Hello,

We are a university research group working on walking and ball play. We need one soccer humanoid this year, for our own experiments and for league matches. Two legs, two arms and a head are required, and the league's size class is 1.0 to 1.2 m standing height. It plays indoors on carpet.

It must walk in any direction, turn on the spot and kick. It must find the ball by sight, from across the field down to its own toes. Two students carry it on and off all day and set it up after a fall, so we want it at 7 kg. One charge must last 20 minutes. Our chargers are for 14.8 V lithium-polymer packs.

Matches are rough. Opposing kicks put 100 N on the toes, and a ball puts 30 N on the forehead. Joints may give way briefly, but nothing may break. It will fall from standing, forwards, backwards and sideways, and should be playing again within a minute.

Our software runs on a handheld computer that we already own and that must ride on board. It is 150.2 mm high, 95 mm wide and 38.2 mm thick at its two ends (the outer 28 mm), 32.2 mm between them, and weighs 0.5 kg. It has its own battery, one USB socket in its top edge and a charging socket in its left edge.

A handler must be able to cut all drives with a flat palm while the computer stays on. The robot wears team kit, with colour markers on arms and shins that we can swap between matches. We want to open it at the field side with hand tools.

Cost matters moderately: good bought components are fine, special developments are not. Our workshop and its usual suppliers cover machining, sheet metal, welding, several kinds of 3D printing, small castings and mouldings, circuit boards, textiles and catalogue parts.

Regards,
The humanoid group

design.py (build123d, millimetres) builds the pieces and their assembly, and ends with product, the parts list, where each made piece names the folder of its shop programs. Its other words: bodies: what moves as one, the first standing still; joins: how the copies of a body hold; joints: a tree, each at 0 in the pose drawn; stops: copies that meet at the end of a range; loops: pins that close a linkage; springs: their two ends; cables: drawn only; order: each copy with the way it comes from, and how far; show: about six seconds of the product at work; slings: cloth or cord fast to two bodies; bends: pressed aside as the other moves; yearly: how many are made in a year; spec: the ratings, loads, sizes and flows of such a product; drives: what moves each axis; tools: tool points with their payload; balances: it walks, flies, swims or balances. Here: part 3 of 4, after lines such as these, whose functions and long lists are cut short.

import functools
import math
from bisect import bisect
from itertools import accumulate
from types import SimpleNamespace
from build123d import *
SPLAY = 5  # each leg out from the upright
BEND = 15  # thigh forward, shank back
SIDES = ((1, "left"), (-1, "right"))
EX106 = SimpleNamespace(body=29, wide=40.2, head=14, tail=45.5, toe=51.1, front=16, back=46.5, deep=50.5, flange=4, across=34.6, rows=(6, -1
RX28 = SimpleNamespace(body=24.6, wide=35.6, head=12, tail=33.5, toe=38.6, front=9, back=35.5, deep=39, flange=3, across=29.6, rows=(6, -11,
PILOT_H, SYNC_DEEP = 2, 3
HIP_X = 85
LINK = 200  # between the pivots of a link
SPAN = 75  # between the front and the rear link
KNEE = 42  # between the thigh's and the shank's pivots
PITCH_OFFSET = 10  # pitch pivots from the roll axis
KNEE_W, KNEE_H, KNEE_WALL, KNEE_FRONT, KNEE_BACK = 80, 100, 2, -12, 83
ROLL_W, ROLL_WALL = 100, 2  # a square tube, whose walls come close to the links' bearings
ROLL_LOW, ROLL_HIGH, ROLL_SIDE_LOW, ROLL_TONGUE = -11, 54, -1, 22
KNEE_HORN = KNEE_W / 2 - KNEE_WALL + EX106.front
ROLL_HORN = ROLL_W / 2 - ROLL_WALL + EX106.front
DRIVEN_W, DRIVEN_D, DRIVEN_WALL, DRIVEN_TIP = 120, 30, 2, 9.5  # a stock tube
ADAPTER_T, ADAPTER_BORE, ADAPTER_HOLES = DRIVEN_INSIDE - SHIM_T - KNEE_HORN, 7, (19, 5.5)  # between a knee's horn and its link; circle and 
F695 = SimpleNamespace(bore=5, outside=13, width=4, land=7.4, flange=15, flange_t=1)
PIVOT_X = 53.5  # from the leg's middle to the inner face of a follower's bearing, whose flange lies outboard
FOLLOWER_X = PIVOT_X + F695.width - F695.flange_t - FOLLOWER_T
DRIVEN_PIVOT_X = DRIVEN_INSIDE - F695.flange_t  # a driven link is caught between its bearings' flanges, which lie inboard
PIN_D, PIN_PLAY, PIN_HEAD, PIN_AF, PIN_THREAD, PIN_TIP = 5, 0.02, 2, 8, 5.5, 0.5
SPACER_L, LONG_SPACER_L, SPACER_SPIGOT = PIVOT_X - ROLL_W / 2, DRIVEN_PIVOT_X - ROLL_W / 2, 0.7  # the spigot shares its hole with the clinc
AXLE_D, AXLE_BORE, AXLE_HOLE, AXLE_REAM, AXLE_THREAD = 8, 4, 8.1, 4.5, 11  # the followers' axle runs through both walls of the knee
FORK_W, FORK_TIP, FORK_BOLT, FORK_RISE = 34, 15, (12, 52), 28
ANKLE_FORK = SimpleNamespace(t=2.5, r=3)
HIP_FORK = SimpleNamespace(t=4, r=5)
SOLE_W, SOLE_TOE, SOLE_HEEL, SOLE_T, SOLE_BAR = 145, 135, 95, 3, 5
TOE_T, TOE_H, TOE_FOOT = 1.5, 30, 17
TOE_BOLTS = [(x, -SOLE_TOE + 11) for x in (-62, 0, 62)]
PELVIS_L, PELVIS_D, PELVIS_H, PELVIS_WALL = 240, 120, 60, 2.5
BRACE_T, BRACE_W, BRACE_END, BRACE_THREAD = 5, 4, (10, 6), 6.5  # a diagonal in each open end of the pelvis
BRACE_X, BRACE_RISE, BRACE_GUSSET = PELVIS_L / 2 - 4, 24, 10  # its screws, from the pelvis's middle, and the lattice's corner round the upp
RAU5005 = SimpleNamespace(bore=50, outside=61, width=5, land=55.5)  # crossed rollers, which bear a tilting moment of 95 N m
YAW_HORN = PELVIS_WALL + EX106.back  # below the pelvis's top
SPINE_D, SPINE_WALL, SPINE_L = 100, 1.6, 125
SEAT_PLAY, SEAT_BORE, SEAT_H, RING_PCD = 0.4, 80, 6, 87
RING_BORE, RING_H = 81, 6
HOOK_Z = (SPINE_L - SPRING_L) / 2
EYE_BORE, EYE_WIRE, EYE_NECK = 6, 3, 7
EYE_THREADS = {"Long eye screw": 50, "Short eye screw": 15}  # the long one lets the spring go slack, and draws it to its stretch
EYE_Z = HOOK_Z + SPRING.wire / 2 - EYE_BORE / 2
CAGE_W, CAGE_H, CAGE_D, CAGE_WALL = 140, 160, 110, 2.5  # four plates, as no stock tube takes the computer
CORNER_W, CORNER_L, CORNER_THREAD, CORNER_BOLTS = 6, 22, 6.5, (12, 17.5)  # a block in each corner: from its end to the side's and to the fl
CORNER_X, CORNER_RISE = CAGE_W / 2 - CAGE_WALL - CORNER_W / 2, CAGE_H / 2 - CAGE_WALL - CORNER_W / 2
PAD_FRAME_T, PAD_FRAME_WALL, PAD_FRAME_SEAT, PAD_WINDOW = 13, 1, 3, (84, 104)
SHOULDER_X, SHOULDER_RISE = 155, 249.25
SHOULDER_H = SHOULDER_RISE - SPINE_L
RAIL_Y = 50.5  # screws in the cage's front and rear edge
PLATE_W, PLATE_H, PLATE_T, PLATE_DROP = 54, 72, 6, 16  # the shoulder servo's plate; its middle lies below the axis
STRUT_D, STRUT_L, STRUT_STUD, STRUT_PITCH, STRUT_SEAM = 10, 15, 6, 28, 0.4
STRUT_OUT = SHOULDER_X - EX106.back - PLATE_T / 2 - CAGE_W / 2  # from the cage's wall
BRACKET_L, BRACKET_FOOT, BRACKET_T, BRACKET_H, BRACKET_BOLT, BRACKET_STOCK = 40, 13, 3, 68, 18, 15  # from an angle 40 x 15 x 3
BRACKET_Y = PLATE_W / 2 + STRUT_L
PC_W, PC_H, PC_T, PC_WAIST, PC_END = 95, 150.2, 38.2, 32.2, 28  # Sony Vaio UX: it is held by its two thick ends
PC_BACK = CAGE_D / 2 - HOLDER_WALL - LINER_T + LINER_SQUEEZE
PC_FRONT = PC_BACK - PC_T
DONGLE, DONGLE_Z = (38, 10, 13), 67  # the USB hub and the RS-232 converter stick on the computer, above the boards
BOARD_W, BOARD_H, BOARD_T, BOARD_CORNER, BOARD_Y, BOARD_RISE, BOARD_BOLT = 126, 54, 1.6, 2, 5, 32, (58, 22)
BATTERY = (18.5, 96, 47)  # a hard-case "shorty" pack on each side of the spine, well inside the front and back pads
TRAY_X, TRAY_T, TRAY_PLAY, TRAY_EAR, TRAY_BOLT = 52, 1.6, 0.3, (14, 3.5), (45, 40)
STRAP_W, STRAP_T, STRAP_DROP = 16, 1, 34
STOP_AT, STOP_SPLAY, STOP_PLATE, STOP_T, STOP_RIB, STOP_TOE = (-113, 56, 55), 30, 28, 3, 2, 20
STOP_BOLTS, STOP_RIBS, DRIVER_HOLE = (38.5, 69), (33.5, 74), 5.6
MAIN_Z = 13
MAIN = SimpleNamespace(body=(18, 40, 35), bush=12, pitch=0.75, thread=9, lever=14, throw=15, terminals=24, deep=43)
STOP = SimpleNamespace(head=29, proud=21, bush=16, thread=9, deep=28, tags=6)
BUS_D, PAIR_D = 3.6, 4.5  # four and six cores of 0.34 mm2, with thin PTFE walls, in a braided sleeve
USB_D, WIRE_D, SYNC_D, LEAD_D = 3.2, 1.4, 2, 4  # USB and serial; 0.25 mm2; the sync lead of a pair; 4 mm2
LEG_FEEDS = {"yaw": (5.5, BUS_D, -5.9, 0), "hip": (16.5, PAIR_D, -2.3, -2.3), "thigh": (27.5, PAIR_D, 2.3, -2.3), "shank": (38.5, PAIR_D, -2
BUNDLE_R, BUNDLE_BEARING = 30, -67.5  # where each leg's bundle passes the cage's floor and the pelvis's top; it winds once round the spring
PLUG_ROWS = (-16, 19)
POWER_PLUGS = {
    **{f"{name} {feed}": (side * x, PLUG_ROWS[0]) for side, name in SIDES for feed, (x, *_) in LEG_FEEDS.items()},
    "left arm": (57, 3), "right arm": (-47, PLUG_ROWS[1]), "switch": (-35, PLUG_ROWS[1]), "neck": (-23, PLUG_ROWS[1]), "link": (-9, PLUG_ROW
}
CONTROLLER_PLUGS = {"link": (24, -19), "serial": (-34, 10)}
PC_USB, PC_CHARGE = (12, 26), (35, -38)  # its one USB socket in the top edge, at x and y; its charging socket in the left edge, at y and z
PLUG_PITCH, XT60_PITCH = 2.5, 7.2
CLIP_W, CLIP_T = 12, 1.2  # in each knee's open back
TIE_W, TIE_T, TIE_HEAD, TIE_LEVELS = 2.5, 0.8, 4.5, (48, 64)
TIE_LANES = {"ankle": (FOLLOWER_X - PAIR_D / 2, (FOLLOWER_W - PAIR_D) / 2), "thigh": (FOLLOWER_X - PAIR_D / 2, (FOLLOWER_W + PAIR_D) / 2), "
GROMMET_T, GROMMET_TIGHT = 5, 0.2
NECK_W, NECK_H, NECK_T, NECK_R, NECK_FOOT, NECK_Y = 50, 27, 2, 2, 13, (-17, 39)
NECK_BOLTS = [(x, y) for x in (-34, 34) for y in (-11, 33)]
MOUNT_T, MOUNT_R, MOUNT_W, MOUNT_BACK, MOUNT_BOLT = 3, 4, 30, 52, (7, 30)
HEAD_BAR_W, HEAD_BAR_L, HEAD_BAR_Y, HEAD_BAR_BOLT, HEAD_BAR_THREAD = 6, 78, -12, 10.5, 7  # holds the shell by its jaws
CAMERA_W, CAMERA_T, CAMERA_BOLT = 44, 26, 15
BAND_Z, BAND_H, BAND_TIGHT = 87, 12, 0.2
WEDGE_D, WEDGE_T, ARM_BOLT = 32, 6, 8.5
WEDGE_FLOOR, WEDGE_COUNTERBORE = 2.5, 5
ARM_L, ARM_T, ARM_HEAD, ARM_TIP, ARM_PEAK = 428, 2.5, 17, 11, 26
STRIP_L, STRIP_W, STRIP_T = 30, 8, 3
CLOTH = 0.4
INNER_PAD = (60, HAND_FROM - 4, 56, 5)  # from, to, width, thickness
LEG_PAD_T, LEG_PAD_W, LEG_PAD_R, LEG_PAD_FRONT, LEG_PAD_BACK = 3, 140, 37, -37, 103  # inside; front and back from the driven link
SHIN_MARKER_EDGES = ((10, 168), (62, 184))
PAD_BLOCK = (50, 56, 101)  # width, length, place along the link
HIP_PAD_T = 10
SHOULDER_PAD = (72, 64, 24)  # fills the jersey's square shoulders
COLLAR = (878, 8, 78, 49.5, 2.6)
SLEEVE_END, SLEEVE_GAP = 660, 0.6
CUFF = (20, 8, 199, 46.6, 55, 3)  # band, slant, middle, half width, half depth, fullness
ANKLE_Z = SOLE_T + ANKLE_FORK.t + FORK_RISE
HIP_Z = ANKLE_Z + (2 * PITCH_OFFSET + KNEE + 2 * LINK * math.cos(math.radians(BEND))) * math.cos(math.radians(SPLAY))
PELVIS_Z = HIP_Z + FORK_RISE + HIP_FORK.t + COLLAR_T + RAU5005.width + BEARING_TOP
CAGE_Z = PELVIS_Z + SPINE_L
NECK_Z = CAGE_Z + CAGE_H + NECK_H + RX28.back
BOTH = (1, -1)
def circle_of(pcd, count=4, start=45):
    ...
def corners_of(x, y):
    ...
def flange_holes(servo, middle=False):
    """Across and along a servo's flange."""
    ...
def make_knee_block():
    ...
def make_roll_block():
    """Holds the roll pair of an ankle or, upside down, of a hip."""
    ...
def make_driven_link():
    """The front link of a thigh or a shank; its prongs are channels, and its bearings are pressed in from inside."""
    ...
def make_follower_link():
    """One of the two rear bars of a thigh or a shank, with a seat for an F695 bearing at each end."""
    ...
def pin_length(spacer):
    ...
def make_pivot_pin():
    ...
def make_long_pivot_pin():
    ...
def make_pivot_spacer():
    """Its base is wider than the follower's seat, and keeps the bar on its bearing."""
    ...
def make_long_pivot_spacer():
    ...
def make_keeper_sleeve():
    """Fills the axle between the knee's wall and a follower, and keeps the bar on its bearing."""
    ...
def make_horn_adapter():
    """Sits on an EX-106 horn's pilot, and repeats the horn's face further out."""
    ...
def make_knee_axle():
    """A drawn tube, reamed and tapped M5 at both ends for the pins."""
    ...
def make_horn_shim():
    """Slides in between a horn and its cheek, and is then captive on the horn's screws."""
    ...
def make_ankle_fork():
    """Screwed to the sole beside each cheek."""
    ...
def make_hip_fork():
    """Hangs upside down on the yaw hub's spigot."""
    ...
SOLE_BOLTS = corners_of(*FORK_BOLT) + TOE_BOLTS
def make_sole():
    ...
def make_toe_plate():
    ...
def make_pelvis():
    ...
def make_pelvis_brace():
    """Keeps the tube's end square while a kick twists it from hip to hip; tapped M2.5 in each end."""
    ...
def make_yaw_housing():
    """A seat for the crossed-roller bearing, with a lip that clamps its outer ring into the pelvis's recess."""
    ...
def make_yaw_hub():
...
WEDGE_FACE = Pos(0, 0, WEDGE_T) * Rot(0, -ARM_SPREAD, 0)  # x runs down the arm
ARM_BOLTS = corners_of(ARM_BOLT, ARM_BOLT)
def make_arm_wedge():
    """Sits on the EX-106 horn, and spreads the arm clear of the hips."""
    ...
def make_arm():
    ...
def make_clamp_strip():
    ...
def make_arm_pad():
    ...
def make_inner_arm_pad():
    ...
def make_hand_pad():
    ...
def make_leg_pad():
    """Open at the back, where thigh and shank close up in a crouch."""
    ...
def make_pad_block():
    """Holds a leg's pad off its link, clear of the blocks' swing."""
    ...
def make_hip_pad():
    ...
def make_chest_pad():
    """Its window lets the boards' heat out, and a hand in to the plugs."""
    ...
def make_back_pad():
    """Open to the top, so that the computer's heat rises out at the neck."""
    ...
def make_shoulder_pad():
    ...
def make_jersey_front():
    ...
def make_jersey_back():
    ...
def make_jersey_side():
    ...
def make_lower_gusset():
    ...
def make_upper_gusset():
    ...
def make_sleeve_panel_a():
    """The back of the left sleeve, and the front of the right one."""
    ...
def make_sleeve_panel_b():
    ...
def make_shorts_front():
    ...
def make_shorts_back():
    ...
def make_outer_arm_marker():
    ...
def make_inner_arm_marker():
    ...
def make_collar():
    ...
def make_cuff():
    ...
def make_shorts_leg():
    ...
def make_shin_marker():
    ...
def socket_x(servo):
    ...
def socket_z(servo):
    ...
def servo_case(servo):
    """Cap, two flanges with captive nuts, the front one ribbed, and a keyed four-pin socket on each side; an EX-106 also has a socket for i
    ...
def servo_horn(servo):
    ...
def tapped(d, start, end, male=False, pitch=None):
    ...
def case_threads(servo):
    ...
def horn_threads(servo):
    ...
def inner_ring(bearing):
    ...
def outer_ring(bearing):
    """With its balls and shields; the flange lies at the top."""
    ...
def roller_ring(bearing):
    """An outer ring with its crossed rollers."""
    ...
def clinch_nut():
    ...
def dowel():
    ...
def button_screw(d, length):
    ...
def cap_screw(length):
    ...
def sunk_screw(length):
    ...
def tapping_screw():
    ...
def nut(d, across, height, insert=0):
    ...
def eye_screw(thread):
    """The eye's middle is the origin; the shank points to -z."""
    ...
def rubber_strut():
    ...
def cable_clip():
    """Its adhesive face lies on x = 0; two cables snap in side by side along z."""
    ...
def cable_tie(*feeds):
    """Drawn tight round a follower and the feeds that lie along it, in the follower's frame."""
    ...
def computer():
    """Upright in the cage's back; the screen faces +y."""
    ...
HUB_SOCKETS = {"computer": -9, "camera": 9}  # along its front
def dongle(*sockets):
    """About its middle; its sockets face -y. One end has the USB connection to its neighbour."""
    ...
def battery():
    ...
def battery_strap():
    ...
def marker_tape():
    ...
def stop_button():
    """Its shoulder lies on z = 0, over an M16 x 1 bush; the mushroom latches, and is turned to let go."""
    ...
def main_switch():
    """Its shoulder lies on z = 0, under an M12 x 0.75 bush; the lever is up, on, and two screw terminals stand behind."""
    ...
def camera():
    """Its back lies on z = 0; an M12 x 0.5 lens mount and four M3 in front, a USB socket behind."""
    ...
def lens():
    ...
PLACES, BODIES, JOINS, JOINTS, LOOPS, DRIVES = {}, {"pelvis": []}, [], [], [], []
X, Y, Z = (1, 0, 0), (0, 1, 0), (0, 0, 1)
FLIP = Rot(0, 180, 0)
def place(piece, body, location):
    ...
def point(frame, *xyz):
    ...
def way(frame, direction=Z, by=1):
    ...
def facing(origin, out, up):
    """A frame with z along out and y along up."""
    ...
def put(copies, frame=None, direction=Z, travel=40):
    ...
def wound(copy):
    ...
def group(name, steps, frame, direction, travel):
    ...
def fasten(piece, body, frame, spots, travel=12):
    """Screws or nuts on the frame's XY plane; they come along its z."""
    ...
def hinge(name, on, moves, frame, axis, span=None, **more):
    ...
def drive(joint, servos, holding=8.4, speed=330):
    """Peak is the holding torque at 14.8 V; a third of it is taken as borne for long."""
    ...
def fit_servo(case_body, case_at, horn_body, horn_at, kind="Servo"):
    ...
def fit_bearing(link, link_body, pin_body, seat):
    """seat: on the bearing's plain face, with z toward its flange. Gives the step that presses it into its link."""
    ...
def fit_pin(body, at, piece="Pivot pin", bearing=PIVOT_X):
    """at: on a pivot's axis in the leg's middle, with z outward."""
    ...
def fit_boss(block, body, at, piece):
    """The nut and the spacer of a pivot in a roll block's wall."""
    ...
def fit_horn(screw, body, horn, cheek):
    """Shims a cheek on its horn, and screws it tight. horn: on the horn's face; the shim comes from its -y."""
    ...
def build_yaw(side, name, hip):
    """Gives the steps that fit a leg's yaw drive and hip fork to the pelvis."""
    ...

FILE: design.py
def build_leg(side, name):
    """Gives the steps that fit the leg's yaw drive, those that hang the leg in its fork, and those that dress it."""
    fork_b, hip_b, knee_b, ankle_b, foot_b = (f"{name} {b}" for b in ("hip fork", "hip block", "knee", "ankle block", "foot"))
    hip = Pos(side * HIP_X, 0, HIP_Z)
    rolled = hip * Rot(0, -side * SPLAY, 0)
    knee = rolled * Pos(0, -SPAN / 2 - LINK * math.sin(math.radians(BEND)), -PITCH_OFFSET - LINK * math.cos(math.radians(BEND)) - KNEE / 2)
    ankle = rolled * Pos(0, 0, (ANKLE_Z - HIP_Z) / math.cos(math.radians(SPLAY)))
    foot = ankle * Rot(0, side * SPLAY, 0)
    FRAMES[name] = {"hip": hip, "hip block": rolled * FLIP, "knee": knee, "ankle block": ankle, "foot": foot}
    yaw_steps = build_yaw(side, name, hip)

    # Roll blocks, each with its pair back to back
    block_steps, horn_steps, roll_pairs = {}, {}, {}
    for body, frame, fork_body, fork, cheek, horn_screw in ((hip_b, rolled * FLIP, fork_b, hip * FLIP, HIP_FORK.t, "Screw M2.5x8"), (ankle_b, ankle, foot_b, foot, ANKLE_FORK.t, "Screw M2.5x6")):
        block = place("Roll block", body, frame)
        block_steps[body], horn_steps[body], roll_pairs[body] = [put(block)], [], []
        for e, y in corners_of(1, SPAN / 2):
            block_steps[body] += fit_boss(block, body, frame * Pos(0, y, PITCH_OFFSET) * Rot(0, e * 90, 0), "Pivot spacer" if y > 0 else "Long pivot spacer")
        for e in BOTH:
            at = facing((0, e * ROLL_HORN, 0), (0, e, 0), (0, 0, -1))
            roll_pairs[body].append(fit_servo(body, frame * at, fork_body, fork * at))
            block_steps[body] += [put(roll_pairs[body][-1], frame, (0, 0, -1), 70), fasten("Screw M2.5x6", body, frame * at * Pos(0, 0, ROLL_WALL - EX106.front), flange_holes(EX106))]
            horn_steps[body] += fit_horn(horn_screw, fork_body, fork * at * Rot(0, 0, 90), cheek)

    # Knee, and the two parallelograms
    knee_block = place("Knee block", knee_b, knee)
    clip_at = knee * Pos(-side * (KNEE_W / 2 - KNEE_WALL), KNEE_BACK - CLIP_W / 2, 0) * Rot(0, 0, 90 - 90 * side) * Rot(90, 0, 0)
    clip = place("Cable clip", knee_b, clip_at)
    JOINS.append([clip, knee_block, "glue"])
    knee_steps, link_steps, dress, knee_pairs = [put(knee_block), put(clip, clip_at, X, 10)], [], [], {}
    for limb, turn, far_b, far, cover in (("thigh", Pos(), hip_b, rolled * FLIP, "Shorts leg"), ("shank", FLIP, ankle_b, ankle, "Shin marker")):
        link_b, follower_b = f"{name} {limb}", f"{name} {limb} follower"
        level = knee * turn * Pos(0, 0, KNEE / 2)
        link, follower = (level * Pos(0, y, 0) * Rot(-BEND, 0, 0) for y in (0, SPAN))
        FRAMES[name] |= {limb: link, f"{limb} follower": follower}
        driven, axle = place("Driven link", link_b, link), place("Knee axle", knee_b, level * Pos(0, SPAN, 0) * Rot(0, 90, 0))
        JOINS.append([axle, knee_block, "glue"])  # with retaining compound, and set to stand out evenly
        knee_steps.append(put(axle, knee, X, 110))
        knee_pairs[limb], driven_steps, knee_horns, pivot_steps = [], [put(driven)], [], []
        for e in BOTH:
            at = facing((e * KNEE_HORN, 0, 0), (e, 0, 0), (0, -1, 0))
            knee_pairs[limb].append(fit_servo(knee_b, level * at, link_b, link * at))
            knee_steps += [put(knee_pairs[limb][-1], knee, (0, -1, 0), 70), fasten("Screw M2.5x6", knee_b, level * at * Pos(0, 0, KNEE_WALL - EX106.front), flange_holes(EX106))]
            link_steps.append(put(place("Horn adapter", link_b, link * at), link * at, Z, 10))
            knee_horns += fit_horn("Screw M2.5x10", link_b, link * at * Pos(0, 0, ADAPTER_T) * Rot(0, 0, 180), DRIVEN_WALL)
            near = level * Pos(0, SPAN, 0) * Rot(0, e * 90, 0)
            rear, front = (far * Pos(0, y * SPAN / 2, PITCH_OFFSET) * Rot(0, -e * 90, 0) for y in BOTH)
            driven_steps.append(fit_bearing(driven, link_b, far_b, front * Pos(0, 0, DRIVEN_PIVOT_X + F695.width) * FLIP))
            bar = place("Follower link", follower_b, follower * facing((e * FOLLOWER_X, 0, 0), (e, 0, 0), Z))
            bar_steps = [put(bar), *(fit_bearing(bar, follower_b, body, pivot * Pos(0, 0, PIVOT_X)) for body, pivot in ((knee_b, near), (far_b, rear)))]
            keeper = put(place("Keeper sleeve", knee_b, near * Pos(0, 0, KNEE_W / 2)), near, Z, 20)
            pivot_steps += [fit_pin(far_b, front, "Long pivot pin", DRIVEN_PIVOT_X), keeper, *group(f"{bar} unit", bar_steps, near, Z, 20), fit_pin(knee_b, near), fit_pin(far_b, rear)]
            for z in TIE_LEVELS if e == side else ():
                tie = place(f"{limb.capitalize()} cable tie", follower_b, follower * Pos(0, 0, z) * Rot(0, 90 - 90 * side, 0))
                JOINS.append([tie, bar, "tie"])
                pivot_steps.append(wound(tie))
        link_steps += [*group(link_b + " unit", driven_steps, link, Z, 50), *knee_horns, *group(far_b + " unit", block_steps[far_b], far, (0, 0, -1), 70), *pivot_steps]
        block = place("Pad block", link_b, link * Pos(0, -DRIVEN_D / 2, PAD_BLOCK[2]) * Rot(90, 0, 0))
        pad, outer = place("Leg pad", link_b, link), place(cover, link_b, link)
        JOINS.extend([[block, driven, "glue"], [pad, block, "glue"]])  # the pad holds on its block by hook-and-loop tape
        JOINS.append([outer, pad, "glue" if limb == "shank" else "sew"])  # a shin's marker holds by hook-and-loop tape, and is swapped between matches
        dress += [put(block, link, (0, -1, 0), 20), put(pad, knee, (0, -1, 0), 130), wound(outer)]
        if limb == "shank":
            tape = place("Marker tape", link_b, link * Pos(0, LEG_PAD_BACK + LEG_PAD_T + CLOTH, sum(SHIN_MARKER_EDGES[1]) / 2) * Rot(-90, 0, 0))
            JOINS.append([tape, outer, "sew"])  # along one edge of the seam; its hooks hold the other
            dress.append(put(tape, link, Y, 20))
    thigh, shank = FRAMES[name]["thigh"], FRAMES[name]["shank"]
    hinge(f"{name} hip roll", fork_b, hip_b, hip, (0, -side, 0), (-15 - SPLAY, 40 - SPLAY))  # the last degrees inward are free only while the other leg swings out
    hinge(f"{name} hip pivot", hip_b, f"{name} thigh", thigh * Pos(0, 0, LINK), (-1, 0, 0))
    hinge(f"{name} thigh", f"{name} thigh", knee_b, thigh, X, (-30 - BEND, 70 - BEND))  # in a deep crouch the soft covers meet behind the knee and fold
    hinge(f"{name} shank", knee_b, f"{name} shank", shank, (-1, 0, 0), (-30 - BEND, 70 - BEND))  # the shin marker's tape meets the ankle fork at -41, and the controller must stop short of that
    hinge(f"{name} ankle pivot", f"{name} shank", ankle_b, shank * Pos(0, 0, LINK), X)
    hinge(f"{name} ankle roll", ankle_b, foot_b, ankle, (0, side, 0), (-30 - SPLAY, 30 - SPLAY))
    for limb, e, far_b, far in (("thigh", 1, hip_b, rolled * FLIP), ("shank", -1, ankle_b, ankle)):
        hinge(f"{name} {limb} follower", knee_b, f"{name} {limb} follower", knee * Pos(0, SPAN, e * KNEE / 2), X)
        LOOPS.append({"between": [f"{name} {limb} follower", far_b], "at": point(far, 0, SPAN / 2, PITCH_OFFSET), "axis": way(far, X)})
        drive(f"{name} {limb}", knee_pairs[limb])
    drive(f"{name} hip roll", roll_pairs[hip_b])
    drive(f"{name} ankle roll", roll_pairs[ankle_b])

    # Foot
    floor = foot * Pos(0, 0, -ANKLE_Z)
    foot_steps = [
        put(place("Sole", foot_b, floor)),
        put([place("Ankle fork", foot_b, foot), place("Toe plate", foot_b, floor * Pos(0, 0, SOLE_T))], foot, Z, 20),
        fasten("Sunk screw M3x10", foot_b, floor * FLIP, SOLE_BOLTS),
        fasten("Lock nut M3", foot_b, floor * Pos(0, 0, SOLE_T + ANKLE_FORK.t), corners_of(*FORK_BOLT), 6),
        fasten("Lock nut M3", foot_b, floor * Pos(0, 0, SOLE_T + TOE_T), TOE_BOLTS, 6),
    ]
    leg_steps = [*knee_steps, *link_steps, *group(f"{name} foot unit", foot_steps, foot, (0, 0, -1), 40), *horn_steps[ankle_b]]
    return yaw_steps, [*group(f"{name} leg", leg_steps, hip, (0, 0, -1), 40), *horn_steps[hip_b]], dress


def build_arm(side, name):
    """Gives the steps that fit the shoulder, and those that fit and dress the arm."""
    arm_b = f"{name} arm"
    turned = CAGE * Rot(0, 0, 90 - 90 * side)
    axis = turned * facing((SHOULDER_X, 0, SHOULDER_H), X, Z)
    horn = axis * Rot(0, 0, -90)
    arm = horn * WEDGE_FACE
    FRAMES[name] |= {"shoulder": axis, "arm": arm}
    servo = fit_servo("torso", axis, arm_b, horn)
    carrier = place("Shoulder plate", "torso", axis * Pos(0, 0, -EX106.back))
    steps = [put(carrier), put(servo, axis, Z, 12), fasten("Screw M2.5x10", "torso", axis * Pos(0, 0, -EX106.back - PLATE_T) * FLIP, flange_holes(EX106), 14)]
    feet = []
    for turn in (Pos(), Rot(180, 0, 0)):
        bracket = turned * Pos(CAGE_W / 2, 0, BRACKET_Z) * turn * Pos(0, BRACKET_Y, 0)
        studs = bracket * facing((STRUT_OUT, 0, 0), Y, Z)
        levels = [(0, z) for z in STRUT_LEVELS]
        steps += [fasten("Rubber strut", "torso", studs * Pos(0, 0, -STRUT_L), levels), put(place("Shoulder bracket", "torso", bracket), bracket, Y, 12), fasten("Nut M3", "torso", studs * Pos(0, 0, BRACKET_T), levels, 6)]
        feet.append(fasten("Screw M2.5x6", "torso", bracket * facing((BRACKET_T, RAIL_Y - BRACKET_Y, 0), X, Z), [(0, e * BRACKET_BOLT) for e in BOTH]))
    filler = place("Shoulder pad", "torso", turned * Pos((CAGE_W + SHOULDER_PAD[0]) / 2, 0, BRACKET_Z + PLATE_H / 2))
    JOINS.append([filler, carrier, "glue"])
    hinge(f"{name} shoulder", "torso", arm_b, axis, (0, 0, -side), (-45, 180))  # on its rubber struts the servo also gives a little every way
    drive(f"{name} shoulder", [servo])

    plate, pad, hand = place("Arm", arm_b, arm), place("Arm pad", arm_b, arm), place("Hand pad", arm_b, arm * Pos(0, 0, ARM_T))
    inner = place("Inner arm pad", arm_b, arm * Pos((INNER_PAD[0] + INNER_PAD[1]) / 2, 0, 0) * FLIP)
    markers = [place("Outer arm marker", arm_b, arm), place("Inner arm marker", arm_b, arm * Rot(180, 0, 0))]
    around = Rot(0, 0, 90 - 90 * side)
    sleeve = [place("Sleeve panel A", arm_b, around * AVERTED.location), place("Sleeve panel B", arm_b, around * FACING.location)]
    cuff = place("Cuff", arm_b, around * Pos(CUFF[2], 0, SLEEVE_END) * Rot(0, -CUFF[1], 0) * Pos(0, 0, -CUFF[0] / 2))
    JOINS.extend([[hand, plate, "glue"], [inner, pad, "glue"], [*markers, "sew"], [*sleeve, "sew"], *([cuff, panel, "sew"] for panel in sleeve)])
    JOINS.extend([[pad, plate, "glue"], *([panel, pad, "glue"] for panel in sleeve)])  # hook-and-loop tape, which opens to reach the arm's screws
    JOINS.append([markers[0], pad, "clamp"])  # it holds by its own stretch
    arm_steps = [
        put(place("Arm wedge", arm_b, horn), horn, Z, 10),
        fasten("Screw M2.5x6", arm_b, horn * Pos(0, 0, WEDGE_FLOOR), circle_of(EX106.pcd, start=0)),
        put(plate, arm, Z, 10),
        fasten("Clamp strip", arm_b, arm * Pos(0, 0, ARM_T), [(e * ARM_BOLT, 0) for e in BOTH]),
        fasten("Screw M3x10", arm_b, arm * Pos(0, 0, ARM_T + STRIP_T), ARM_BOLTS, 14),
        put(pad, arm, Z, 20), put(hand, arm, Z, 10), put(inner, arm, Y, 100),
        put(markers[0], arm, Z, 70), wound(markers[1]),
        put(sleeve[0], around, Y, 70), put(sleeve[1], around, (0, -1, 0), 70), wound(cuff),
    ]
    return [*group(f"{name} shoulder unit", steps, axis, Z, 20), *feet, put(filler, CAGE, Z, 20)], arm_steps


def fit_eye(piece, body, frame, wall):
    """An eye screw that stands on the frame's XY plane, with a jam nut above the wall and the tensioning nut behind it."""
    eye, jam, thread = place(piece, body, frame * Pos(0, 0, EYE_Z)), place("Nut M3", body, frame), EYE_THREADS[piece]
    return [*group(f"{body} eye", [put(eye), put(jam, frame, (0, 0, -1), thread)], frame, Z, thread), fasten("Lock nut M3", body, frame * Pos(0, 0, -wall) * FLIP, [(0, 0)], thread - 3)]


def fit_brace(side):
    """It closes the pelvis's end once the yaw servo is in, and is screwed tight before the servo is centred."""
    middle = Pos(0, 0, PELVIS_Z - PELVIS_H / 2) * Rot(0, 0, 90 - 90 * side)
    brace = place("Pelvis brace", "pelvis", middle * facing((BRACE_X - BRACE_T / 2, 0, 0), X, Z))
    return [put(brace, middle, X, 12), *(fasten("Screw M2.5x8", "pelvis", middle * facing((BRACE_X, e * PELVIS_D / 2, e * BRACE_RISE), (0, e, 0), Z), [(0, 0)]) for e in BOTH)]


def bundle_bearing(side):
    return 90 + side * (BUNDLE_BEARING - 90)

def fit_grommets(holder, body, middle):
    """middle: that of the wall which holds them."""
    grommets = [place("Grommet", body, middle * Rot(0, 0, bundle_bearing(side)) * Pos(0, 0, -GROMMET_T / 2)) for side, _ in SIDES]
    JOINS.extend([grommet, holder, "press"] for grommet in grommets)
    return put(grommets, middle, Z, 10)


def build_torso(shoulders):
    """Gives the steps that build the torso aside."""
    middle, roof, spine = CAGE * Pos(0, 0, CAGE_H / 2), CAGE * Pos(0, 0, CAGE_H), Pos(0, 0, PELVIS_Z)
    steps = [
        put(place("Cage floor", "torso", CAGE)),
        put(place("Spine ring", "torso", CAGE * Pos(0, 0, -RING_H)), CAGE, (0, 0, -1), 10),
        fasten("Screw M3x8", "torso", CAGE * Pos(0, 0, CAGE_WALL), circle_of(RING_PCD)),
        *fit_eye("Short eye screw", "torso", CAGE * FLIP, CAGE_WALL),
        fit_grommets("Cage floor-1", "torso", CAGE * Pos(0, 0, CAGE_WALL / 2)),
        put(place("Spine tube", "torso", spine), CAGE, (0, 0, -1), 30),
        *(fasten("Screw M3x8", "torso", spine * radial(*spot, SPINE_D / 2), [(0, 0)]) for spot in SPINE_BOLTS),
    ]

    # Each side gets its four corners, and then stands between floor and roof
    for side, name in SIDES:
        outside = middle * facing((side * CAGE_W / 2, 0, 0), (side, 0, 0), Z)
        plate = place("Cage side", "torso", CAGE * facing((side * (CAGE_W - CAGE_WALL) / 2 - CAGE_WALL / 2, 0, 0), X, Z))
        corners = [place("Cage corner", "torso", middle * facing((side * CORNER_X, e * CAGE_D / 2, z), (0, e, 0), Z)) for e, z in corners_of(1, CORNER_RISE)]
        screws = fasten("Screw M2.5x8", "torso", outside, corners_of(CAGE_D / 2 - CORNER_BOLTS[0], CORNER_RISE))
        steps += group(f"{name} cage side", [put(plate), put(corners, outside, (0, 0, -1), 10), screws], CAGE, Z, 20)
    steps += [fasten("Screw M2.5x8", "torso", CAGE * FLIP, DECK_BOLTS), put(place("Cage roof", "torso", roof * Pos(0, 0, -CAGE_WALL)), CAGE, Z, 20), fasten("Screw M2.5x8", "torso", roof, DECK_BOLTS)]

    # Computer and boards slide in as one
    computer_copy = place("Computer", "torso", middle)
    rack = [put(computer_copy)]
    for turn in (Pos(), FLIP):
        holder = place("Computer holder", "torso", middle * turn)
        liners = [place("Computer liner", "torso", middle * turn * Pos(0, PC_BACK - PC_T / 2, e * (PC_H - PC_END) / 2)) for e in BOTH]
        JOINS.extend([liner, holder, "glue"] for liner in liners)
        rack += group(f"{holder} unit", [put(holder), put(liners, middle * turn, (-1, 0, 0), 15)], middle * turn, X, 15)
    for piece, e in (("USB hub", 1), ("Serial converter", -1)):
        FRAMES[piece] = middle * Pos(e * DONGLE[0] / 2, PC_FRONT - DONGLE[1] / 2, DONGLE_Z)
        unit = place(piece, "torso", FRAMES[piece])
        JOINS.append([unit, computer_copy, "glue"])  # hook-and-loop tape
        rack.append(put(unit, middle, (0, -1, 0), 15))
    for board, rise in (("Power board", -BOARD_RISE), ("Controller board", BOARD_RISE)):
        FRAMES[board] = middle * facing((0, BOARD_Y, rise), (0, -1, 0), Z)
        rack += [put(place(board, "torso", FRAMES[board]), FRAMES[board], Z, 10), fasten("Tapping screw", "torso", FRAMES[board] * Pos(0, 0, BOARD_T), corners_of(*BOARD_BOLT))]
    steps += group("computer rack", rack, CAGE, Y, 60)
    steps += [fasten("Tapping screw", "torso", CAGE * facing((e * CAGE_W / 2, RAIL_Y, 0), (e, 0, 0), Z), [(0, z) for z in HOLDER_BOLTS]) for e in BOTH]
    for e in BOTH:
        mouth = middle * facing((0, e * CAGE_D / 2, 0), (0, e, 0), Z)
        steps += [put(place("Pad frame", "torso", mouth), mouth, Z, 20), fasten("Screw M2.5x8", "torso", mouth * Pos(0, 0, PAD_FRAME_SEAT), corners_of(CORNER_X, CORNER_RISE), 20)]
    steps += shoulders

    # Switches and batteries
    button = FRAMES["stop"] = CAGE * switch_seat(STOP_AT[2])
    main = FRAMES["main"] = CAGE * switch_seat(MAIN_Z) * Pos(0, 0, -STOP_T)
    stop = [
        put(place("Stop holder", "torso", CAGE)),
        put(place("Stop switch", "torso", button), button, Z, 35), fasten("Switch nut", "torso", button * Pos(0, 0, -STOP_T) * FLIP, [(0, 0)], 30),
        put(place("Main switch", "torso", main), main, (0, 0, -1), 25), fasten("Main switch nut", "torso", main * Pos(0, 0, STOP_T), [(0, 0)], 25),
    ]
    steps += [*group("stop unit", stop, CAGE, (-1, 0, 0), 15), fasten("Screw M2.5x6", "torso", CAGE * facing((-CAGE_W / 2 - STOP_T, RAIL_Y, 0), (-1, 0, 0), Z), [(0, z) for z in STOP_BOLTS])]
    for side, _ in SIDES:
        turned = CAGE * Rot(0, 0, 90 - 90 * side)
        tray, strap = place("Battery tray", "torso", turned), place("Battery strap", "torso", turned * Pos(BATTERY_X, 0, -STRAP_DROP))
        JOINS.append([strap, tray, "tie"])  # the strap closes on its own hooks
        steps += [
            put(tray, turned, (0, 0, -1), 30),
            fasten("Screw M2.5x6", "torso", turned * Pos(TRAY_BOLT[0], 0, -TRAY_EAR[1]) * FLIP, [(0, e * TRAY_BOLT[1]) for e in BOTH]),
            put(place("Battery", "torso", turned * Pos(BATTERY_X, 0, BATTERY_Z)), CAGE, (0, -1, 0), 100),
            wound(strap),
        ]

    # Neck and head
    servo = fit_servo("torso", HEAD * Rot(0, 0, 180), "head", HEAD, "Neck servo")
    neck = [put(place("Neck frame", "torso", roof)), put(servo, CAGE, Z, 10), fasten("Screw M2x5", "torso", roof * Pos(0, 0, NECK_H - NECK_T) * Rot(180, 0, 0), flange_holes(RX28), 8)]
    hinge("neck", "torso", "head", HEAD, Z, (-120, 120))
    drive("neck", [servo], 2.8, 400)
    eye = HEAD * CAMERA_FACE
    mount = [put(place("Camera mount", "head", HEAD)), put(place("Head bar", "head", HEAD * Pos(0, *HEAD_BAR_AT)), HEAD, Z, 10), fasten("Screw M2.5x8", "head", HEAD * FLIP, HEAD_BAR_BOLTS)]
    shell, band = place("Head shell", "head", HEAD), place("Headband", "head", HEAD * Pos(0, 0, BAND_Z))
    JOINS.append([band, shell, "clamp"])  # it is knotted at the back, and holds by its own stretch
    return steps + [
        *group("neck unit", neck, CAGE, Z, 20),
        fasten("Screw M2.5x5", "torso", roof * Pos(0, 0, NECK_T), NECK_BOLTS),
        *group("camera mount unit", mount, HEAD, Z, 10),
        fasten("Screw M2x6", "head", HEAD * Pos(0, 0, MOUNT_T), circle_of(RX28.pcd)),
        put(place("Camera", "head", eye * Pos(0, 0, -CAMERA_T)), eye, (0, 0, -1), 10),
        fasten("Screw M3x8", "head", eye * Pos(0, 0, MOUNT_T), CAMERA_BOLTS),
        {"put": [shell], "path": [[0, 0, 40], [0, -6, 0], [0, 0, 70]]},
        *(fasten("Screw M3x8", "head", HEAD * facing((e * (HEAD_BAR_L / 2 + JAW_BOSS), *HEAD_BAR_AT), (e, 0, 0), Z), [(0, 0)], 16) for e in BOTH),
        fasten("Screw M3x8", "head", HEAD * facing((0, MOUNT_BACK + HEAD_BOSS, 0), Y, Z), HEAD_BOLTS, 16),
        put(place("Lens", "head", eye), eye, Z, 40),
        wound(band),
    ]


def build_robot():
    top, origin = Pos(0, 0, PELVIS_Z), Pos()
    pelvis = place("Pelvis", "pelvis", top)
    legs = [build_leg(side, name) for side, name in SIDES]
    # The hinge is that of a tip to the front
    hinge("waist", "pelvis", "torso", top * Pos(0, -SPINE_D / 2, 0), X, (0, 15))
    arms = [build_arm(side, name) for side, name in SIDES]
    hip_pad = place("Hip pad", "pelvis", top * Pos(0, 0, -2 - HIP_PAD_T))
    shorts = [place("Shorts front", "pelvis", FACING.location), place("Shorts back", "pelvis", AVERTED.location)]
    back, chest = (place(piece, "torso", CAGE * facing((0, e * (CAGE_D / 2 + PAD_FRAME_T), CAGE_H / 2), (0, e, 0), Z)) for piece, e in (("Back pad", 1), ("Chest pad", -1)))
    jersey = [place("Jersey front", "torso", FACING.location), place("Jersey back", "torso", AVERTED.location)]
    *gussets, flank = (place(piece, "torso", AVERTED.location) for piece in ("Lower gusset", "Upper gusset", "Jersey side"))
    collar = place("Collar", "torso", Pos(0, 0, COLLAR[0]))
    JOINS.extend([[hip_pad, pelvis, "glue"], [*shorts, "sew"], [*jersey, "sew"], *([collar, panel, "sew"] for panel in jersey)])
    JOINS.extend([[flank, jersey[0], "sew"], *([gusset, panel, "sew"] for gusset in gussets for panel in (jersey[1], flank))])
    JOINS.extend([f"Shorts leg-{k}", shorts[1], "sew"] for k in (1, 2))  # each leg is sewn into the seat all round
    JOINS.extend([[back, "Pad frame-1", "glue"], [chest, "Pad frame-2", "glue"], *([panel, hip_pad, "glue"] for panel in shorts)])  # hook-and-loop tape, which opens for service
    return [
        put(pelvis), *legs[0][0], *legs[1][0], *fit_brace(1), *fit_brace(-1),
        put(place("Seat ring", "pelvis", top), origin, Z, 10), fasten("Screw M2.5x10", "pelvis", top * Pos(0, 0, SEAT_H), circle_of(RING_PCD)),
        *fit_eye("Long eye screw", "pelvis", top, PELVIS_WALL),
        fit_grommets(pelvis, "pelvis", top * Pos(0, 0, -PELVIS_WALL / 2)),
        *legs[0][1], *legs[1][1],
        put(hip_pad, origin, Z, 50),
        put(place("Waist spring", "pelvis", top * Pos(0, 0, HOOK_Z)), origin, Z, 20),  # it is hooked in slack once the torso stands, and then stretched by the long eye screw
        *group("torso unit", build_torso(arms[0][0] + arms[1][0]), origin, Z, 120),
        *legs[0][2], *legs[1][2],
        put(shorts[0], origin, (0, -1, 0), 100), put(shorts[1], origin, Y, 100),
        put(chest, origin, (0, -1, 0), 20), put(back, origin, Y, 20),
        put(jersey[0], origin, (0, -1, 0), 100), *(put(panel, origin, Y, 100) for panel in (flank, *gussets, jersey[1])), wound(collar),
        *arms[0][1], *arms[1][1],
    ]


CAGE, HEAD, FRAMES = Pos(0, 0, CAGE_Z), Pos(0, 0, NECK_Z), {}
ORDER = build_robot()


# ======== Cables: each spot of a way is a place and a heading

BACK, FORE, RISE, DROP = Y, (0, -1, 0), Z, (0, 0, -1)
SOCKET_X, SOCKET_FLOOR = socket_x(EX106), -EX106.socket - 0.5
TAIL_BOW, PLUG_HALF = 55, 2.7  # from a pair's axis to the bow of its tail; feed and tail lie side by side in the master's plug


def via(body, frame, *spots):
    return [[body, point(frame, *at), way(frame, tuple(Vector(heading).normalized()))] for at, heading in spots]


def into(run):
    return [[body, at, [-v for v in heading]] for body, at, heading in run[::-1]]


def from_board(board, x, y, run=10):
    return via("torso", FRAMES[board], ((x, y, BOARD_T), Z), ((x, y, BOARD_T + run), Z))


def from_socket(body, frame, e, run=14, servo=EX106):
    return via(body, frame, *(((e * socket_x(servo), servo.socket + 0.5 - out, socket_z(servo)), FORE) for out in (0, run)))


def cable(d, *runs, finish="black rubber"):
    return {"d": d, "finish": finish, "through": [spot for run in runs for spot in run]}


def to_master(body, frame, horn, side, e):
    """The end of a pair's feed. frame: between the two servos, with x along their axis and y toward their tails."""
    return via(body, frame, *(((side * (horn + socket_z(EX106) + PLUG_HALF), y, e * SOCKET_X), FORE) for y in (SOCKET_FLOOR + 12, SOCKET_FLOOR)))


def pair_leads(body, frame, horn, e):
    """The tail, in which the slave's own two cores and the bus run on past the master's plug, and the pair's sync lead."""
    socket, sync = horn + socket_z(EX106) - PLUG_HALF, horn + EX106.sync[1]
    half = [((socket, SOCKET_FLOOR, e * SOCKET_X), BACK), ((socket, TAIL_BOW - socket, e * SOCKET_X), BACK), ((0, TAIL_BOW, e * SOCKET_X), (-1, 0, 0))]
    bow = [((sync, -EX106.sync[0], EX106.body / 2 - SYNC_DEEP), RISE), ((sync - 10, -EX106.sync[0], EX106.wide / 2 + 2.5), (-1, 0, 0))]
    other = lambda spots: [((-x, y, z), (u, -v, -w)) for (x, y, z), (u, v, w) in spots[::-1]]
    return [cable(BUS_D, via(body, frame, *half, *other(half[:-1]))), cable(SYNC_D, via(body, frame, *bow, *other(bow)), finish="#d8d8d2 rubber")]


def down_the_spine(side, name, feed):
    """Through the cage's floor, once round the spring, and through the pelvis's top: the turn gives the slack for the torso to leave its seat."""
    _, _, out, along = LEG_FEEDS[feed]
    r, drop = BUNDLE_R + out, (SPINE_L - 60) / 3
    turned = lambda angle: CAGE * Rot(0, 0, bundle_bearing(side) + angle)
    upright = lambda body, *levels: via(body, turned(0), *(((r, side * along, z), DROP) for z in levels))
    helix = [via("torso" if k < 2 else "pelvis", turned(45 + 90 * k), ((r, 0, 1.1 * side * along - 30 - k * drop), (0, r * math.pi / 2, -drop)))[0] for k in range(4)]
    return from_board("Power board", *POWER_PLUGS[f"{name} {feed}"], 6) + upright("torso", 4, -3) + helix + upright("pelvis", 3 - SPINE_L, -4 - SPINE_L)


def leg_cables(side, name):
    frames, top = FRAMES[name], Pos(0, 0, PELVIS_Z)
    hip_b, knee_b, ankle_b = (f"{name} {body}" for body in ("hip block", "knee", "ankle block"))
    upper, lower = (frames["knee"] * turn * Pos(0, 0, KNEE / 2) for turn in (Pos(), FLIP))
    hip_pair, ankle_pair = (frames[block] * facing((0, 0, 0), (e, 0, 0), Z) for block, e in (("hip block", -side), ("ankle block", side)))
    level, inward, outward = -YAW_HORN - socket_z(EX106), (-side, 0, 0), (side, 0, 0)

    def to_the_hip(feed, x, y, *deeper):
        """Out of the pelvis's floor, and down beside the servos of the hip block."""
        floor = via("pelvis", top, ((side * (62 - x), y, 2 - PELVIS_H), DROP))
        return down_the_spine(side, name, feed) + floor + via(hip_b, frames["hip block"], ((side * x, y, 6), RISE), *deeper)

    def along_follower(limb, feed):
        """From a roll block in a slack S across the leg, through two ties, and round behind the knee's axle, along which it crosses the joint."""
        x, y = TIE_LANES[feed]
        out, back = x - TIE_LANES["ankle"][0], y - TIE_LANES["ankle"][1]
        slack = ((-side * (36 - out), 22 + back, 106), (0, 0.2, -1)), ((-side * 10, 23 + back, 82 + out), outward), ((side * 30, 13 + back, 90 + out), (side, -0.5, 0))
        tied = (((side * x, y, z), DROP) for z in (TIE_LEVELS[1] + TIE_W, TIE_LEVELS[0] - TIE_W))
        return via(f"{name} {limb} follower", frames[f"{limb} follower"], *slack, *tied, ((side * 30, 24 + back, 10 - out), inward))

    def down_the_thigh(feed, lane):
        x, y = TIE_LANES[feed]
        rim = ((side * (36 + TIE_LANES["ankle"][0] - x), 26 + y, ROLL_HIGH - 6), RISE)
        return to_the_hip(feed, 33, 1.1 * lane * PAIR_D, rim) + along_follower("thigh", feed)

    def into_the_knee(e):
        """Between the two axles, and through the clip on the inner wall."""
        x, z = -side * (KNEE_W / 2 - KNEE_WALL - CLIP_T - PAIR_D / 2), e * PAIR_D / 2
        return via(knee_b, frames["knee"], ((x + side * 18, KNEE_BACK + 19, z), inward), ((x, KNEE_BACK + 1, z), FORE), ((x, KNEE_BACK - CLIP_W, z), FORE))

    to_yaw = via("pelvis", top, ((side * 30, -4, -24), (side * 0.6, 1, 0)), ((side * 37, 32, level - 4), (0, 1, 0.2)), ((side * 52, 52, level), outward))
    hip_turn = ((side * 33, 1, SOCKET_FLOOR + 12), RISE), ((side * 26, -15, SOCKET_FLOOR + 29), (-side * 0.5, -1, 0))
    to_ankle = into(along_follower("shank", "ankle")) + via(ankle_b, frames["ankle block"], ((side * SOCKET_X, 29, ROLL_HIGH), (0, 0.3, -1)))
    return [
        cable(BUS_D, down_the_spine(side, name, "yaw"), to_yaw, into(from_socket("pelvis", frames["yaw"], -side, 9))),
        cable(PAIR_D, to_the_hip("hip", 28, 0, *hip_turn), to_master(hip_b, hip_pair, ROLL_HORN, side, -1)),
        cable(PAIR_D, down_the_thigh("thigh", 0), into_the_knee(1), to_master(knee_b, upper, KNEE_HORN, -side, -1)),
        cable(PAIR_D, down_the_thigh("shank", 1), into_the_knee(-1), to_master(knee_b, lower, KNEE_HORN, side, -1)),
        cable(PAIR_D, down_the_thigh("ankle", -1), to_ankle, to_master(ankle_b, ankle_pair, ROLL_HORN, side, 1)),
        *pair_leads(hip_b, hip_pair, ROLL_HORN, -1), *pair_leads(knee_b, upper, KNEE_HORN, -1), *pair_leads(knee_b, lower, KNEE_HORN, -1), *pair_leads(ankle_b, ankle_pair, ROLL_HORN, 1),
    ]


def torso_cables():
    power, controller, roof = "Power board", "Controller board", CAGE * Pos(0, 0, CAGE_H)
    height = lambda board, y: point(FRAMES[board], 0, y, 0)[2] - CAGE_Z
    row, top, cables = height(power, PLUG_ROWS[1]), CAGE_H / 2 + DONGLE_Z, []

    def from_dongle(piece, x):
        return via("torso", FRAMES[piece], ((x, 1, 0), FORE), ((x, -DONGLE[1], 0), FORE))

    for side, name in SIDES:
        x, y = POWER_PLUGS[f"{name} arm"]
        level = height(power, y)
        window = via("torso", CAGE, ((side * 70, -31, level - 3), (side, -0.1, -0.1)), ((side * 102, -SOCKET_X - 3, row - 11), (side, 0.3, 0)))
        cables.append(cable(BUS_D, from_board(power, x, y, 18), window, into(from_socket("torso", FRAMES[name]["shoulder"], -side, 19))))
    x, y = POWER_PLUGS["neck"]
    under_neck = via("torso", roof, ((-15, 47.5, 24.5), DROP), ((-15, 35, 12), FORE), ((-15, 8, 12), FORE), ((-11, -9, -2), DROP), ((x + 8, -28, -45), (-0.2, -0.2, -1)), ((x, -28, row + 15 - CAGE_H), DROP))
    cables.append(cable(BUS_D, from_socket("torso", HEAD * Rot(0, 0, 180), 1, 16, RX28), under_neck, into(from_board(power, x, y, 17))))

    x, y = POWER_PLUGS["link"]
    cables.append(cable(BUS_D, from_board(power, x, y), via("torso", CAGE, (((x + CONTROLLER_PLUGS["link"][0]) / 2, -24, CAGE_H / 2), (1, 0, 0.8))), into(from_board(controller, *CONTROLLER_PLUGS["link"]))))
    x, y = CONTROLLER_PLUGS["serial"]
    bow = via("torso", CAGE, (((x - DONGLE[0] / 2) / 2, -20, (height(controller, y) + top) / 2), (0.6, 0, 1)))
    cables.append(cable(USB_D, from_board(controller, x, y), bow, into(from_dongle("Serial converter", 0))))
    x, y = PC_USB
    over = via("torso", roof, ((x, y, (PC_H - CAGE_H) / 2 - 8), RISE), ((x, y, 2), RISE), ((x, y - 14, 16), FORE), ((x, -2, 14), (0, -1, -0.4)), ((x - 1, -12.5, -2), DROP))
    cables.append(cable(USB_D, over, into(from_dongle("USB hub", HUB_SOCKETS["computer"]))))
    in_head = via("head", HEAD * CAMERA_FACE, *(((0, 0, z - CAMERA_T), DROP) for z in (6, -18))) + via("head", HEAD, ((20, 24, 66), (1, 0, -0.9)), ((35, 6, 24), (0, -0.3, -1)))
    cables.append(cable(USB_D, in_head, via("torso", roof, ((37, 0, 52), (0.1, 0, -1)), ((57, -8, 4), (0, -0.4, -1)), ((44, -18, -13), (-1, 0, 0))), into(from_dongle("USB hub", HUB_SOCKETS["camera"]))))

    red, black = "#b3261e rubber", "black rubber"
    to_pack = lambda side, e: via("torso", CAGE, *(((side * BATTERY_X + e * LEAD_D, -BATTERY[1] / 2 - out, -14), BACK) for out in (6, 0)))
    for e, colour in ((1, red), (-1, black)):
        x, y = POWER_PLUGS["switch"]
        tag = via("torso", FRAMES["stop"], *(((e * STOP.tags / 2, 0, -STOP.deep - out), DROP) for out in (0, 10)))
        window = via("torso", CAGE, ((-82 - e, -10, 47), FORE), ((-69, -24 - e, 47), X), ((x + e * PLUG_PITCH / 2 - 8, -22, row - 8), (1, 0.3, 1)))
        cables.append(cable(WIRE_D, tag, window, into(from_board(power, x + e * PLUG_PITCH / 2, y)), finish=colour))

    x, y = POWER_PLUGS["battery"]
    terminal = lambda e: via("torso", FRAMES["main"], *(((0, e * MAIN.terminals / 2, -MAIN.deep - out), DROP) for out in (0, 4)))
    cables.append(cable(LEAD_D, terminal(-1), via("torso", CAGE, ((-95, -54, -10), FORE), ((-81, -68, -13), X)), to_pack(-1, -1), finish=red))
    across = via("torso", CAGE, ((-87, -20, 34), (0, -1, 0.4)), ((-69, -38, 40), (1, 0, 0.2)), ((x - 26, -40, row - 2), (1, 0, 0.2)))
    cables.append(cable(LEAD_D, terminal(1), across, into(from_board(power, x - XT60_PITCH / 2, y, 20)), finish=red))
    outside = via("torso", CAGE, ((68, -34, row + 3), X), ((89, -36, 44), (0.15, 0, -1)), ((99, -47, 2), (0, -0.8, -1)), ((82, -69, -14), (-1, 0, -0.1)))
    cables.append(cable(LEAD_D, from_board(power, x + XT60_PITCH / 2, y, 20), outside, to_pack(1, 1), finish=black))
    cables.append(cable(LEAD_D, into(to_pack(1, -1)), via("torso", CAGE, *(((e * 42, -71, -14), (-1, 0, 0)) for e in BOTH)), to_pack(-1, 1), finish=black))
    return cables


def copies(piece, shape):
    return [location * shape for location in PLACES[piece]]


if __name__ == "__main__":
    assembly = Compound(children=[
        *copies("Pelvis", make_pelvis()),  # Pelvis
        *copies("Pelvis brace", make_pelvis_brace()),  # Pelvis brace
        *copies("Yaw housing", make_yaw_housing()),  # Yaw housing
        *copies("Yaw hub", make_yaw_hub()),  # Yaw hub
        *copies("Yaw collar", make_yaw_collar()),  # Yaw collar
        *copies("Yaw dog", make_yaw_dog()),  # Yaw dog
        *copies("Hip fork", make_hip_fork()),  # Hip fork
        *copies("Ankle fork", make_ankle_fork()),  # Ankle fork
        *copies("Roll block", make_roll_block()),  # Roll block
        *copies("Knee block", make_knee_block()),  # Knee block
        *copies("Driven link", make_driven_link()),  # Driven link
        *copies("Follower link", make_follower_link()),  # Follower link
        *copies("Pivot pin", make_pivot_pin()),  # Pivot pin
        *copies("Long pivot pin", make_long_pivot_pin()),  # Long pivot pin
        *copies("Pivot spacer", make_pivot_spacer()),  # Pivot spacer
        *copies("Long pivot spacer", make_long_pivot_spacer()),  # Long pivot spacer
        *copies("Keeper sleeve", make_keeper_sleeve()),  # Keeper sleeve
        *copies("Horn adapter", make_horn_adapter()),  # Horn adapter
        *copies("Knee axle", make_knee_axle()),  # Knee axle
        *copies("Horn shim", make_horn_shim()),  # Horn shim
        *copies("Sole", make_sole()),  # Sole
        *copies("Toe plate", make_toe_plate()),  # Toe plate
        *copies("Seat ring", make_seat_ring()),  # Seat ring
        *copies("Spine tube", make_spine_tube()),  # Spine tube
        *copies("Spine ring", make_spine_ring()),  # Spine ring
        *copies("Waist spring", make_waist_spring()),  # Waist spring
        *copies("Grommet", make_grommet()),  # Grommet
        *copies("Cage floor", make_cage_floor()),  # Cage floor
        *copies("Cage side", make_cage_side()),  # Cage side
        *copies("Cage roof", make_cage_roof()),  # Cage roof
        *copies("Cage corner", make_cage_corner()),  # Cage corner
        *copies("Pad frame", make_pad_frame()),  # Pad frame
        *copies("Shoulder bracket", make_shoulder_bracket()),  # Shoulder bracket
        *copies("Shoulder plate", make_shoulder_plate()),  # Shoulder plate
        *copies("Computer holder", make_computer_holder()),  # Computer holder
        *copies("Computer liner", make_computer_liner()),  # Computer liner
        *copies("Battery tray", make_battery_tray()),  # Battery tray
        *copies("Stop holder", make_stop_holder()),  # Stop holder
        *copies("Power board", make_power_board()),  # Power board
        *copies("Controller board", make_controller_board()),  # Controller board
        *copies("Neck frame", make_neck_frame()),  # Neck frame
        *copies("Camera mount", make_camera_mount()),  # Camera mount
        *copies("Head bar", make_head_bar()),  # Head bar
        *copies("Head shell", make_head_shell()),  # Head shell
        *copies("Headband", make_headband()),  # Headband
        *copies("Arm wedge", make_arm_wedge()),  # Arm wedge
        *copies("Arm", make_arm()),  # Arm
        *copies("Clamp strip", make_clamp_strip()),  # Clamp strip
        *copies("Arm pad", make_arm_pad()),  # Arm pad
        *copies("Inner arm pad", make_inner_arm_pad()),  # Inner arm pad
        *copies("Hand pad", make_hand_pad()),  # Hand pad
        *copies("Leg pad", make_leg_pad()),  # Leg pad
        *copies("Pad block", make_pad_block()),  # Pad block
        *copies("Hip pad", make_hip_pad()),  # Hip pad
        *copies("Chest pad", make_chest_pad()),  # Chest pad
        *copies("Back pad", make_back_pad()),  # Back pad
        *copies("Shoulder pad", make_shoulder_pad()),  # Shoulder pad
        *copies("Jersey front", make_jersey_front()),  # Jersey front
        *copies("Jersey back", make_jersey_back()),  # Jersey back
        *copies("Jersey side", make_jersey_side()),  # Jersey side
        *copies("Lower gusset", make_lower_gusset()),  # Lower gusset
        *copies("Upper gusset", make_upper_gusset()),  # Upper gusset
        *copies("Sleeve panel A", make_sleeve_panel_a()),  # Sleeve panel A
        *copies("Sleeve panel B", make_sleeve_panel_b()),  # Sleeve panel B
        *copies("Collar", make_collar()),  # Collar
        *copies("Cuff", make_cuff()),  # Cuff
        *copies("Shorts front", make_shorts_front()),  # Shorts front
        *copies("Shorts back", make_shorts_back()),  # Shorts back
        *copies("Shorts leg", make_shorts_leg()),  # Shorts leg
        *copies("Outer arm marker", make_outer_arm_marker()),  # Outer arm marker
        *copies("Inner arm marker", make_inner_arm_marker()),  # Inner arm marker
        *copies("Shin marker", make_shin_marker()),  # Shin marker
        *copies("Servo case", servo_case(EX106)),  # Servo case
        *copies("Servo horn", servo_horn(EX106)),  # Servo horn
        *copies("Neck servo case", servo_case(RX28)),  # Neck servo case
        *copies("Neck servo horn", servo_horn(RX28)),  # Neck servo horn
        *copies("Pivot bearing outer ring", outer_ring(F695)),  # Pivot bearing outer ring
        *copies("Pivot bearing inner ring", inner_ring(F695)),  # Pivot bearing inner ring
        *copies("Yaw bearing outer ring", roller_ring(RAU5005)),  # Yaw bearing outer ring
        *copies("Yaw bearing inner ring", inner_ring(RAU5005)),  # Yaw bearing inner ring
        *copies("Rubber strut", rubber_strut()),  # Rubber strut
        *copies("Long eye screw", eye_screw(EYE_THREADS["Long eye screw"])),  # Long eye screw
        *copies("Short eye screw", eye_screw(EYE_THREADS["Short eye screw"])),  # Short eye screw
        *copies("Computer", computer()),  # Computer
        *copies("USB hub", dongle(*HUB_SOCKETS.values())),  # USB hub
        *copies("Serial converter", dongle(0)),  # Serial converter
        *copies("Battery", battery()),  # Battery
        *copies("Battery strap", battery_strap()),  # Battery strap
        *copies("Marker tape", marker_tape()),  # Marker tape
        *copies("Stop switch", stop_button()),  # Stop switch
        *copies("Switch nut", nut(STOP.bush, 19, 4)),  # Switch nut
        *copies("Main switch", main_switch()),  # Main switch
        *copies("Main switch nut", nut(MAIN.bush, 15, 2.5)),  # Main switch nut
        *copies("Camera", camera()),  # Camera
        *copies("Lens", lens()),  # Lens
        *copies("Cable clip", cable_clip()),  # Cable clip
        *copies("Thigh cable tie", cable_tie(*TIE_LANES)),  # Thigh cable tie
        *copies("Shank cable tie", cable_tie("ankle")),  # Shank cable tie
        *copies("Screw M2x5", cap_screw(5)),  # Screw M2x5
        *copies("Screw M2x6", cap_screw(6)),  # Screw M2x6
        *copies("Screw M2.5x5", button_screw(2.5, 5)),  # Screw M2.5x5
        *copies("Screw M2.5x6", button_screw(2.5, 6)),  # Screw M2.5x6
        *copies("Screw M2.5x8", button_screw(2.5, 8)),  # Screw M2.5x8
        *copies("Screw M2.5x10", button_screw(2.5, 10)),  # Screw M2.5x10
        *copies("Screw M3x8", button_screw(3, 8)),  # Screw M3x8
        *copies("Screw M3x10", button_screw(3, 10)),  # Screw M3x10
        *copies("Screw M3x14", button_screw(3, 14)),  # Screw M3x14
        *copies("Sunk screw M3x10", sunk_screw(10)),  # Sunk screw M3x10
        *copies("Tapping screw", tapping_screw()),  # Tapping screw
        *copies("Nut M3", nut(3, 5.5, 2.4)),  # Nut M3
        *copies("Lock nut M3", nut(3, 5.5, 2.4, 1.6)),  # Lock nut M3
        *copies("Clinch nut", clinch_nut()),  # Clinch nut
        *copies("Dowel", dowel()),  # Dowel
    ])


def made(name, material, finish, **more):
    return {name: {"folder": name.lower().replace(" ", "_"), "material": material, "finish": finish, **more}}


def bought(name, what, finish=None, **more):
    return {name: {"bought": what, **({"finish": finish} if finish else {}), **more}}


ALLOY, SHEET = "aluminium 6061-T6", "aluminium 5052-H32"
SPRINGY = "aluminium 7075-T6"
BRIGHT, DARK, FOAM = "aluminium", "#232326 paint", "#1c1c1e foam"
BLACK, NAVY, WHITE, CYAN = "#121214 fabric", "#15171f fabric", "#f0f0ec fabric", "#5cc4ee fabric"
BIG_SERVO, SMALL_SERVO = "smart servo Dynamixel EX-106, 14.8 V, 184:1, RS-485", "smart servo Dynamixel RX-28, 14.8 V, 193:1, RS-485"
PIVOT_BEARING, YAW_BEARING = "flanged ball bearing F695ZZ 5x13x4", "thin crossed-roller bearing RAU5005 50x61x5"


def bought_eye(name, grams):
    return bought(name, f"eye screw M3x{EYE_THREADS[name]}", "zinc steel", grams=grams, threads=[tapped(3, (0, 0, -EYE_NECK), (0, 0, -EYE_NECK - EYE_THREADS[name]), True)])


def pin_thread(spacer):
    return [tapped(PIN_D, (0, 0, PIN_THREAD - pin_length(spacer)), (0, 0, -pin_length(spacer)), male=True)]

AXLE_THREADS = [tapped(PIN_D, (0, 0, e * (PIVOT_X - AXLE_REAM)), (0, 0, e * (PIVOT_X - AXLE_THREAD))) for e in BOTH]


product = {
    "name": "Dynaped soccer humanoid",
    "yearly": 1,
    "pieces": {
        **made("Pelvis", ALLOY, BRIGHT), **made("Pelvis brace", ALLOY, BRIGHT), **made("Yaw housing", ALLOY, BRIGHT), **made("Yaw hub", ALLOY, BRIGHT), **made("Yaw collar", ALLOY, BRIGHT), **made("Yaw dog", ALLOY, BRIGHT),
        **made("Hip fork", SHEET, BRIGHT), **made("Ankle fork", SHEET, BRIGHT), **made("Roll block", ALLOY, BRIGHT), **made("Knee block", ALLOY, BRIGHT),
        **made("Driven link", ALLOY, DARK), **made("Follower link", ALLOY, DARK),
        **made("Pivot pin", "stainless steel 303", "stainless steel", threads=pin_thread(SPACER_L)), **made("Long pivot pin", "stainless steel 303", "stainless steel", threads=pin_thread(LONG_SPACER_L)),
        **made("Pivot spacer", ALLOY, BRIGHT), **made("Long pivot spacer", ALLOY, BRIGHT), **made("Keeper sleeve", "acetal (POM)", "black plastic"),
        **made("Horn adapter", ALLOY, BRIGHT), **made("Knee axle", ALLOY, BRIGHT, threads=AXLE_THREADS), **made("Horn shim", SHEET, BRIGHT),
        **made("Sole", SPRINGY, DARK), **made("Toe plate", SHEET, DARK),
        **made("Seat ring", "PA12", "#3a3a3c plastic"), **made("Spine tube", ALLOY, BRIGHT), **made("Spine ring", ALLOY, BRIGHT), **made("Waist spring", "spring steel", "steel"), **made("Grommet", "rubber", "black rubber"),
        **made("Cage floor", ALLOY, BRIGHT), **made("Cage side", ALLOY, BRIGHT), **made("Cage roof", ALLOY, BRIGHT), **made("Cage corner", ALLOY, BRIGHT), **made("Pad frame", "PA12", "#2a2a2c plastic"),
        **made("Shoulder bracket", ALLOY, BRIGHT), **made("Shoulder plate", ALLOY, BRIGHT),
        **made("Computer holder", "PA12", "#2a2a2c plastic"), **made("Computer liner", "foam", FOAM), **made("Battery tray", "PA12", "#2a2a2c plastic"), **made("Stop holder", "PA12", "#e8c21a plastic"),
        **made("Power board", "FR4", "green"), **made("Controller board", "FR4", "green"),
        **made("Neck frame", SHEET, BRIGHT), **made("Camera mount", SHEET, BRIGHT), **made("Head bar", ALLOY, BRIGHT), **made("Head shell", "PA12", "#202022 plastic"), **made("Headband", "fabric", CYAN),
        **made("Arm wedge", ALLOY, BRIGHT), **made("Arm", SPRINGY, DARK), **made("Clamp strip", SHEET, BRIGHT),
        **made("Arm pad", "foam", FOAM), **made("Inner arm pad", "foam", FOAM), **made("Hand pad", "foam", FOAM),
        **made("Leg pad", "foam", FOAM), **made("Pad block", "foam", FOAM), **made("Hip pad", "foam", FOAM), **made("Chest pad", "foam", FOAM), **made("Back pad", "foam", FOAM), **made("Shoulder pad", "foam", FOAM),
        **made("Jersey front", "fabric", BLACK), **made("Jersey back", "fabric", BLACK), **made("Sleeve panel A", "fabric", BLACK), **made("Sleeve panel B", "fabric", BLACK),
        **made("Jersey side", "fabric", BLACK), **made("Lower gusset", "fabric", BLACK), **made("Upper gusset", "fabric", BLACK),
        **made("Collar", "fabric", WHITE), **made("Cuff", "fabric", WHITE), **made("Shorts front", "fabric", NAVY), **made("Shorts back", "fabric", NAVY), **made("Shorts leg", "fabric", NAVY),
        **made("Outer arm marker", "fabric", CYAN), **made("Inner arm marker", "fabric", CYAN), **made("Shin marker", "fabric", CYAN),
        **bought("Servo case", BIG_SERVO, "black plastic", grams=146, threads=case_threads(EX106)), **bought("Servo horn", BIG_SERVO, BRIGHT, grams=8, threads=horn_threads(EX106)),
        **bought("Neck servo case", SMALL_SERVO, "black plastic", grams=68, threads=case_threads(RX28)), **bought("Neck servo horn", SMALL_SERVO, BRIGHT, grams=4, threads=horn_threads(RX28)),
        **bought("Pivot bearing outer ring", PIVOT_BEARING, "steel", grams=1.9), **bought("Pivot bearing inner ring", PIVOT_BEARING, "steel", grams=0.6),
        **bought("Yaw bearing outer ring", YAW_BEARING, "steel", grams=19), **bought("Yaw bearing inner ring", YAW_BEARING, "steel", grams=13),
        **bought("Rubber strut", "rubber buffer 10x15, 70 Shore A, two M3 studs", "black rubber", grams=2.5, threads=[tapped(3, (0, 0, 0), (0, 0, -STRUT_STUD), True), tapped(3, (0, 0, STRUT_L), (0, 0, STRUT_L + STRUT_STUD), True)]),
        **bought_eye("Long eye screw", 4), **bought_eye("Short eye screw", 2.4),
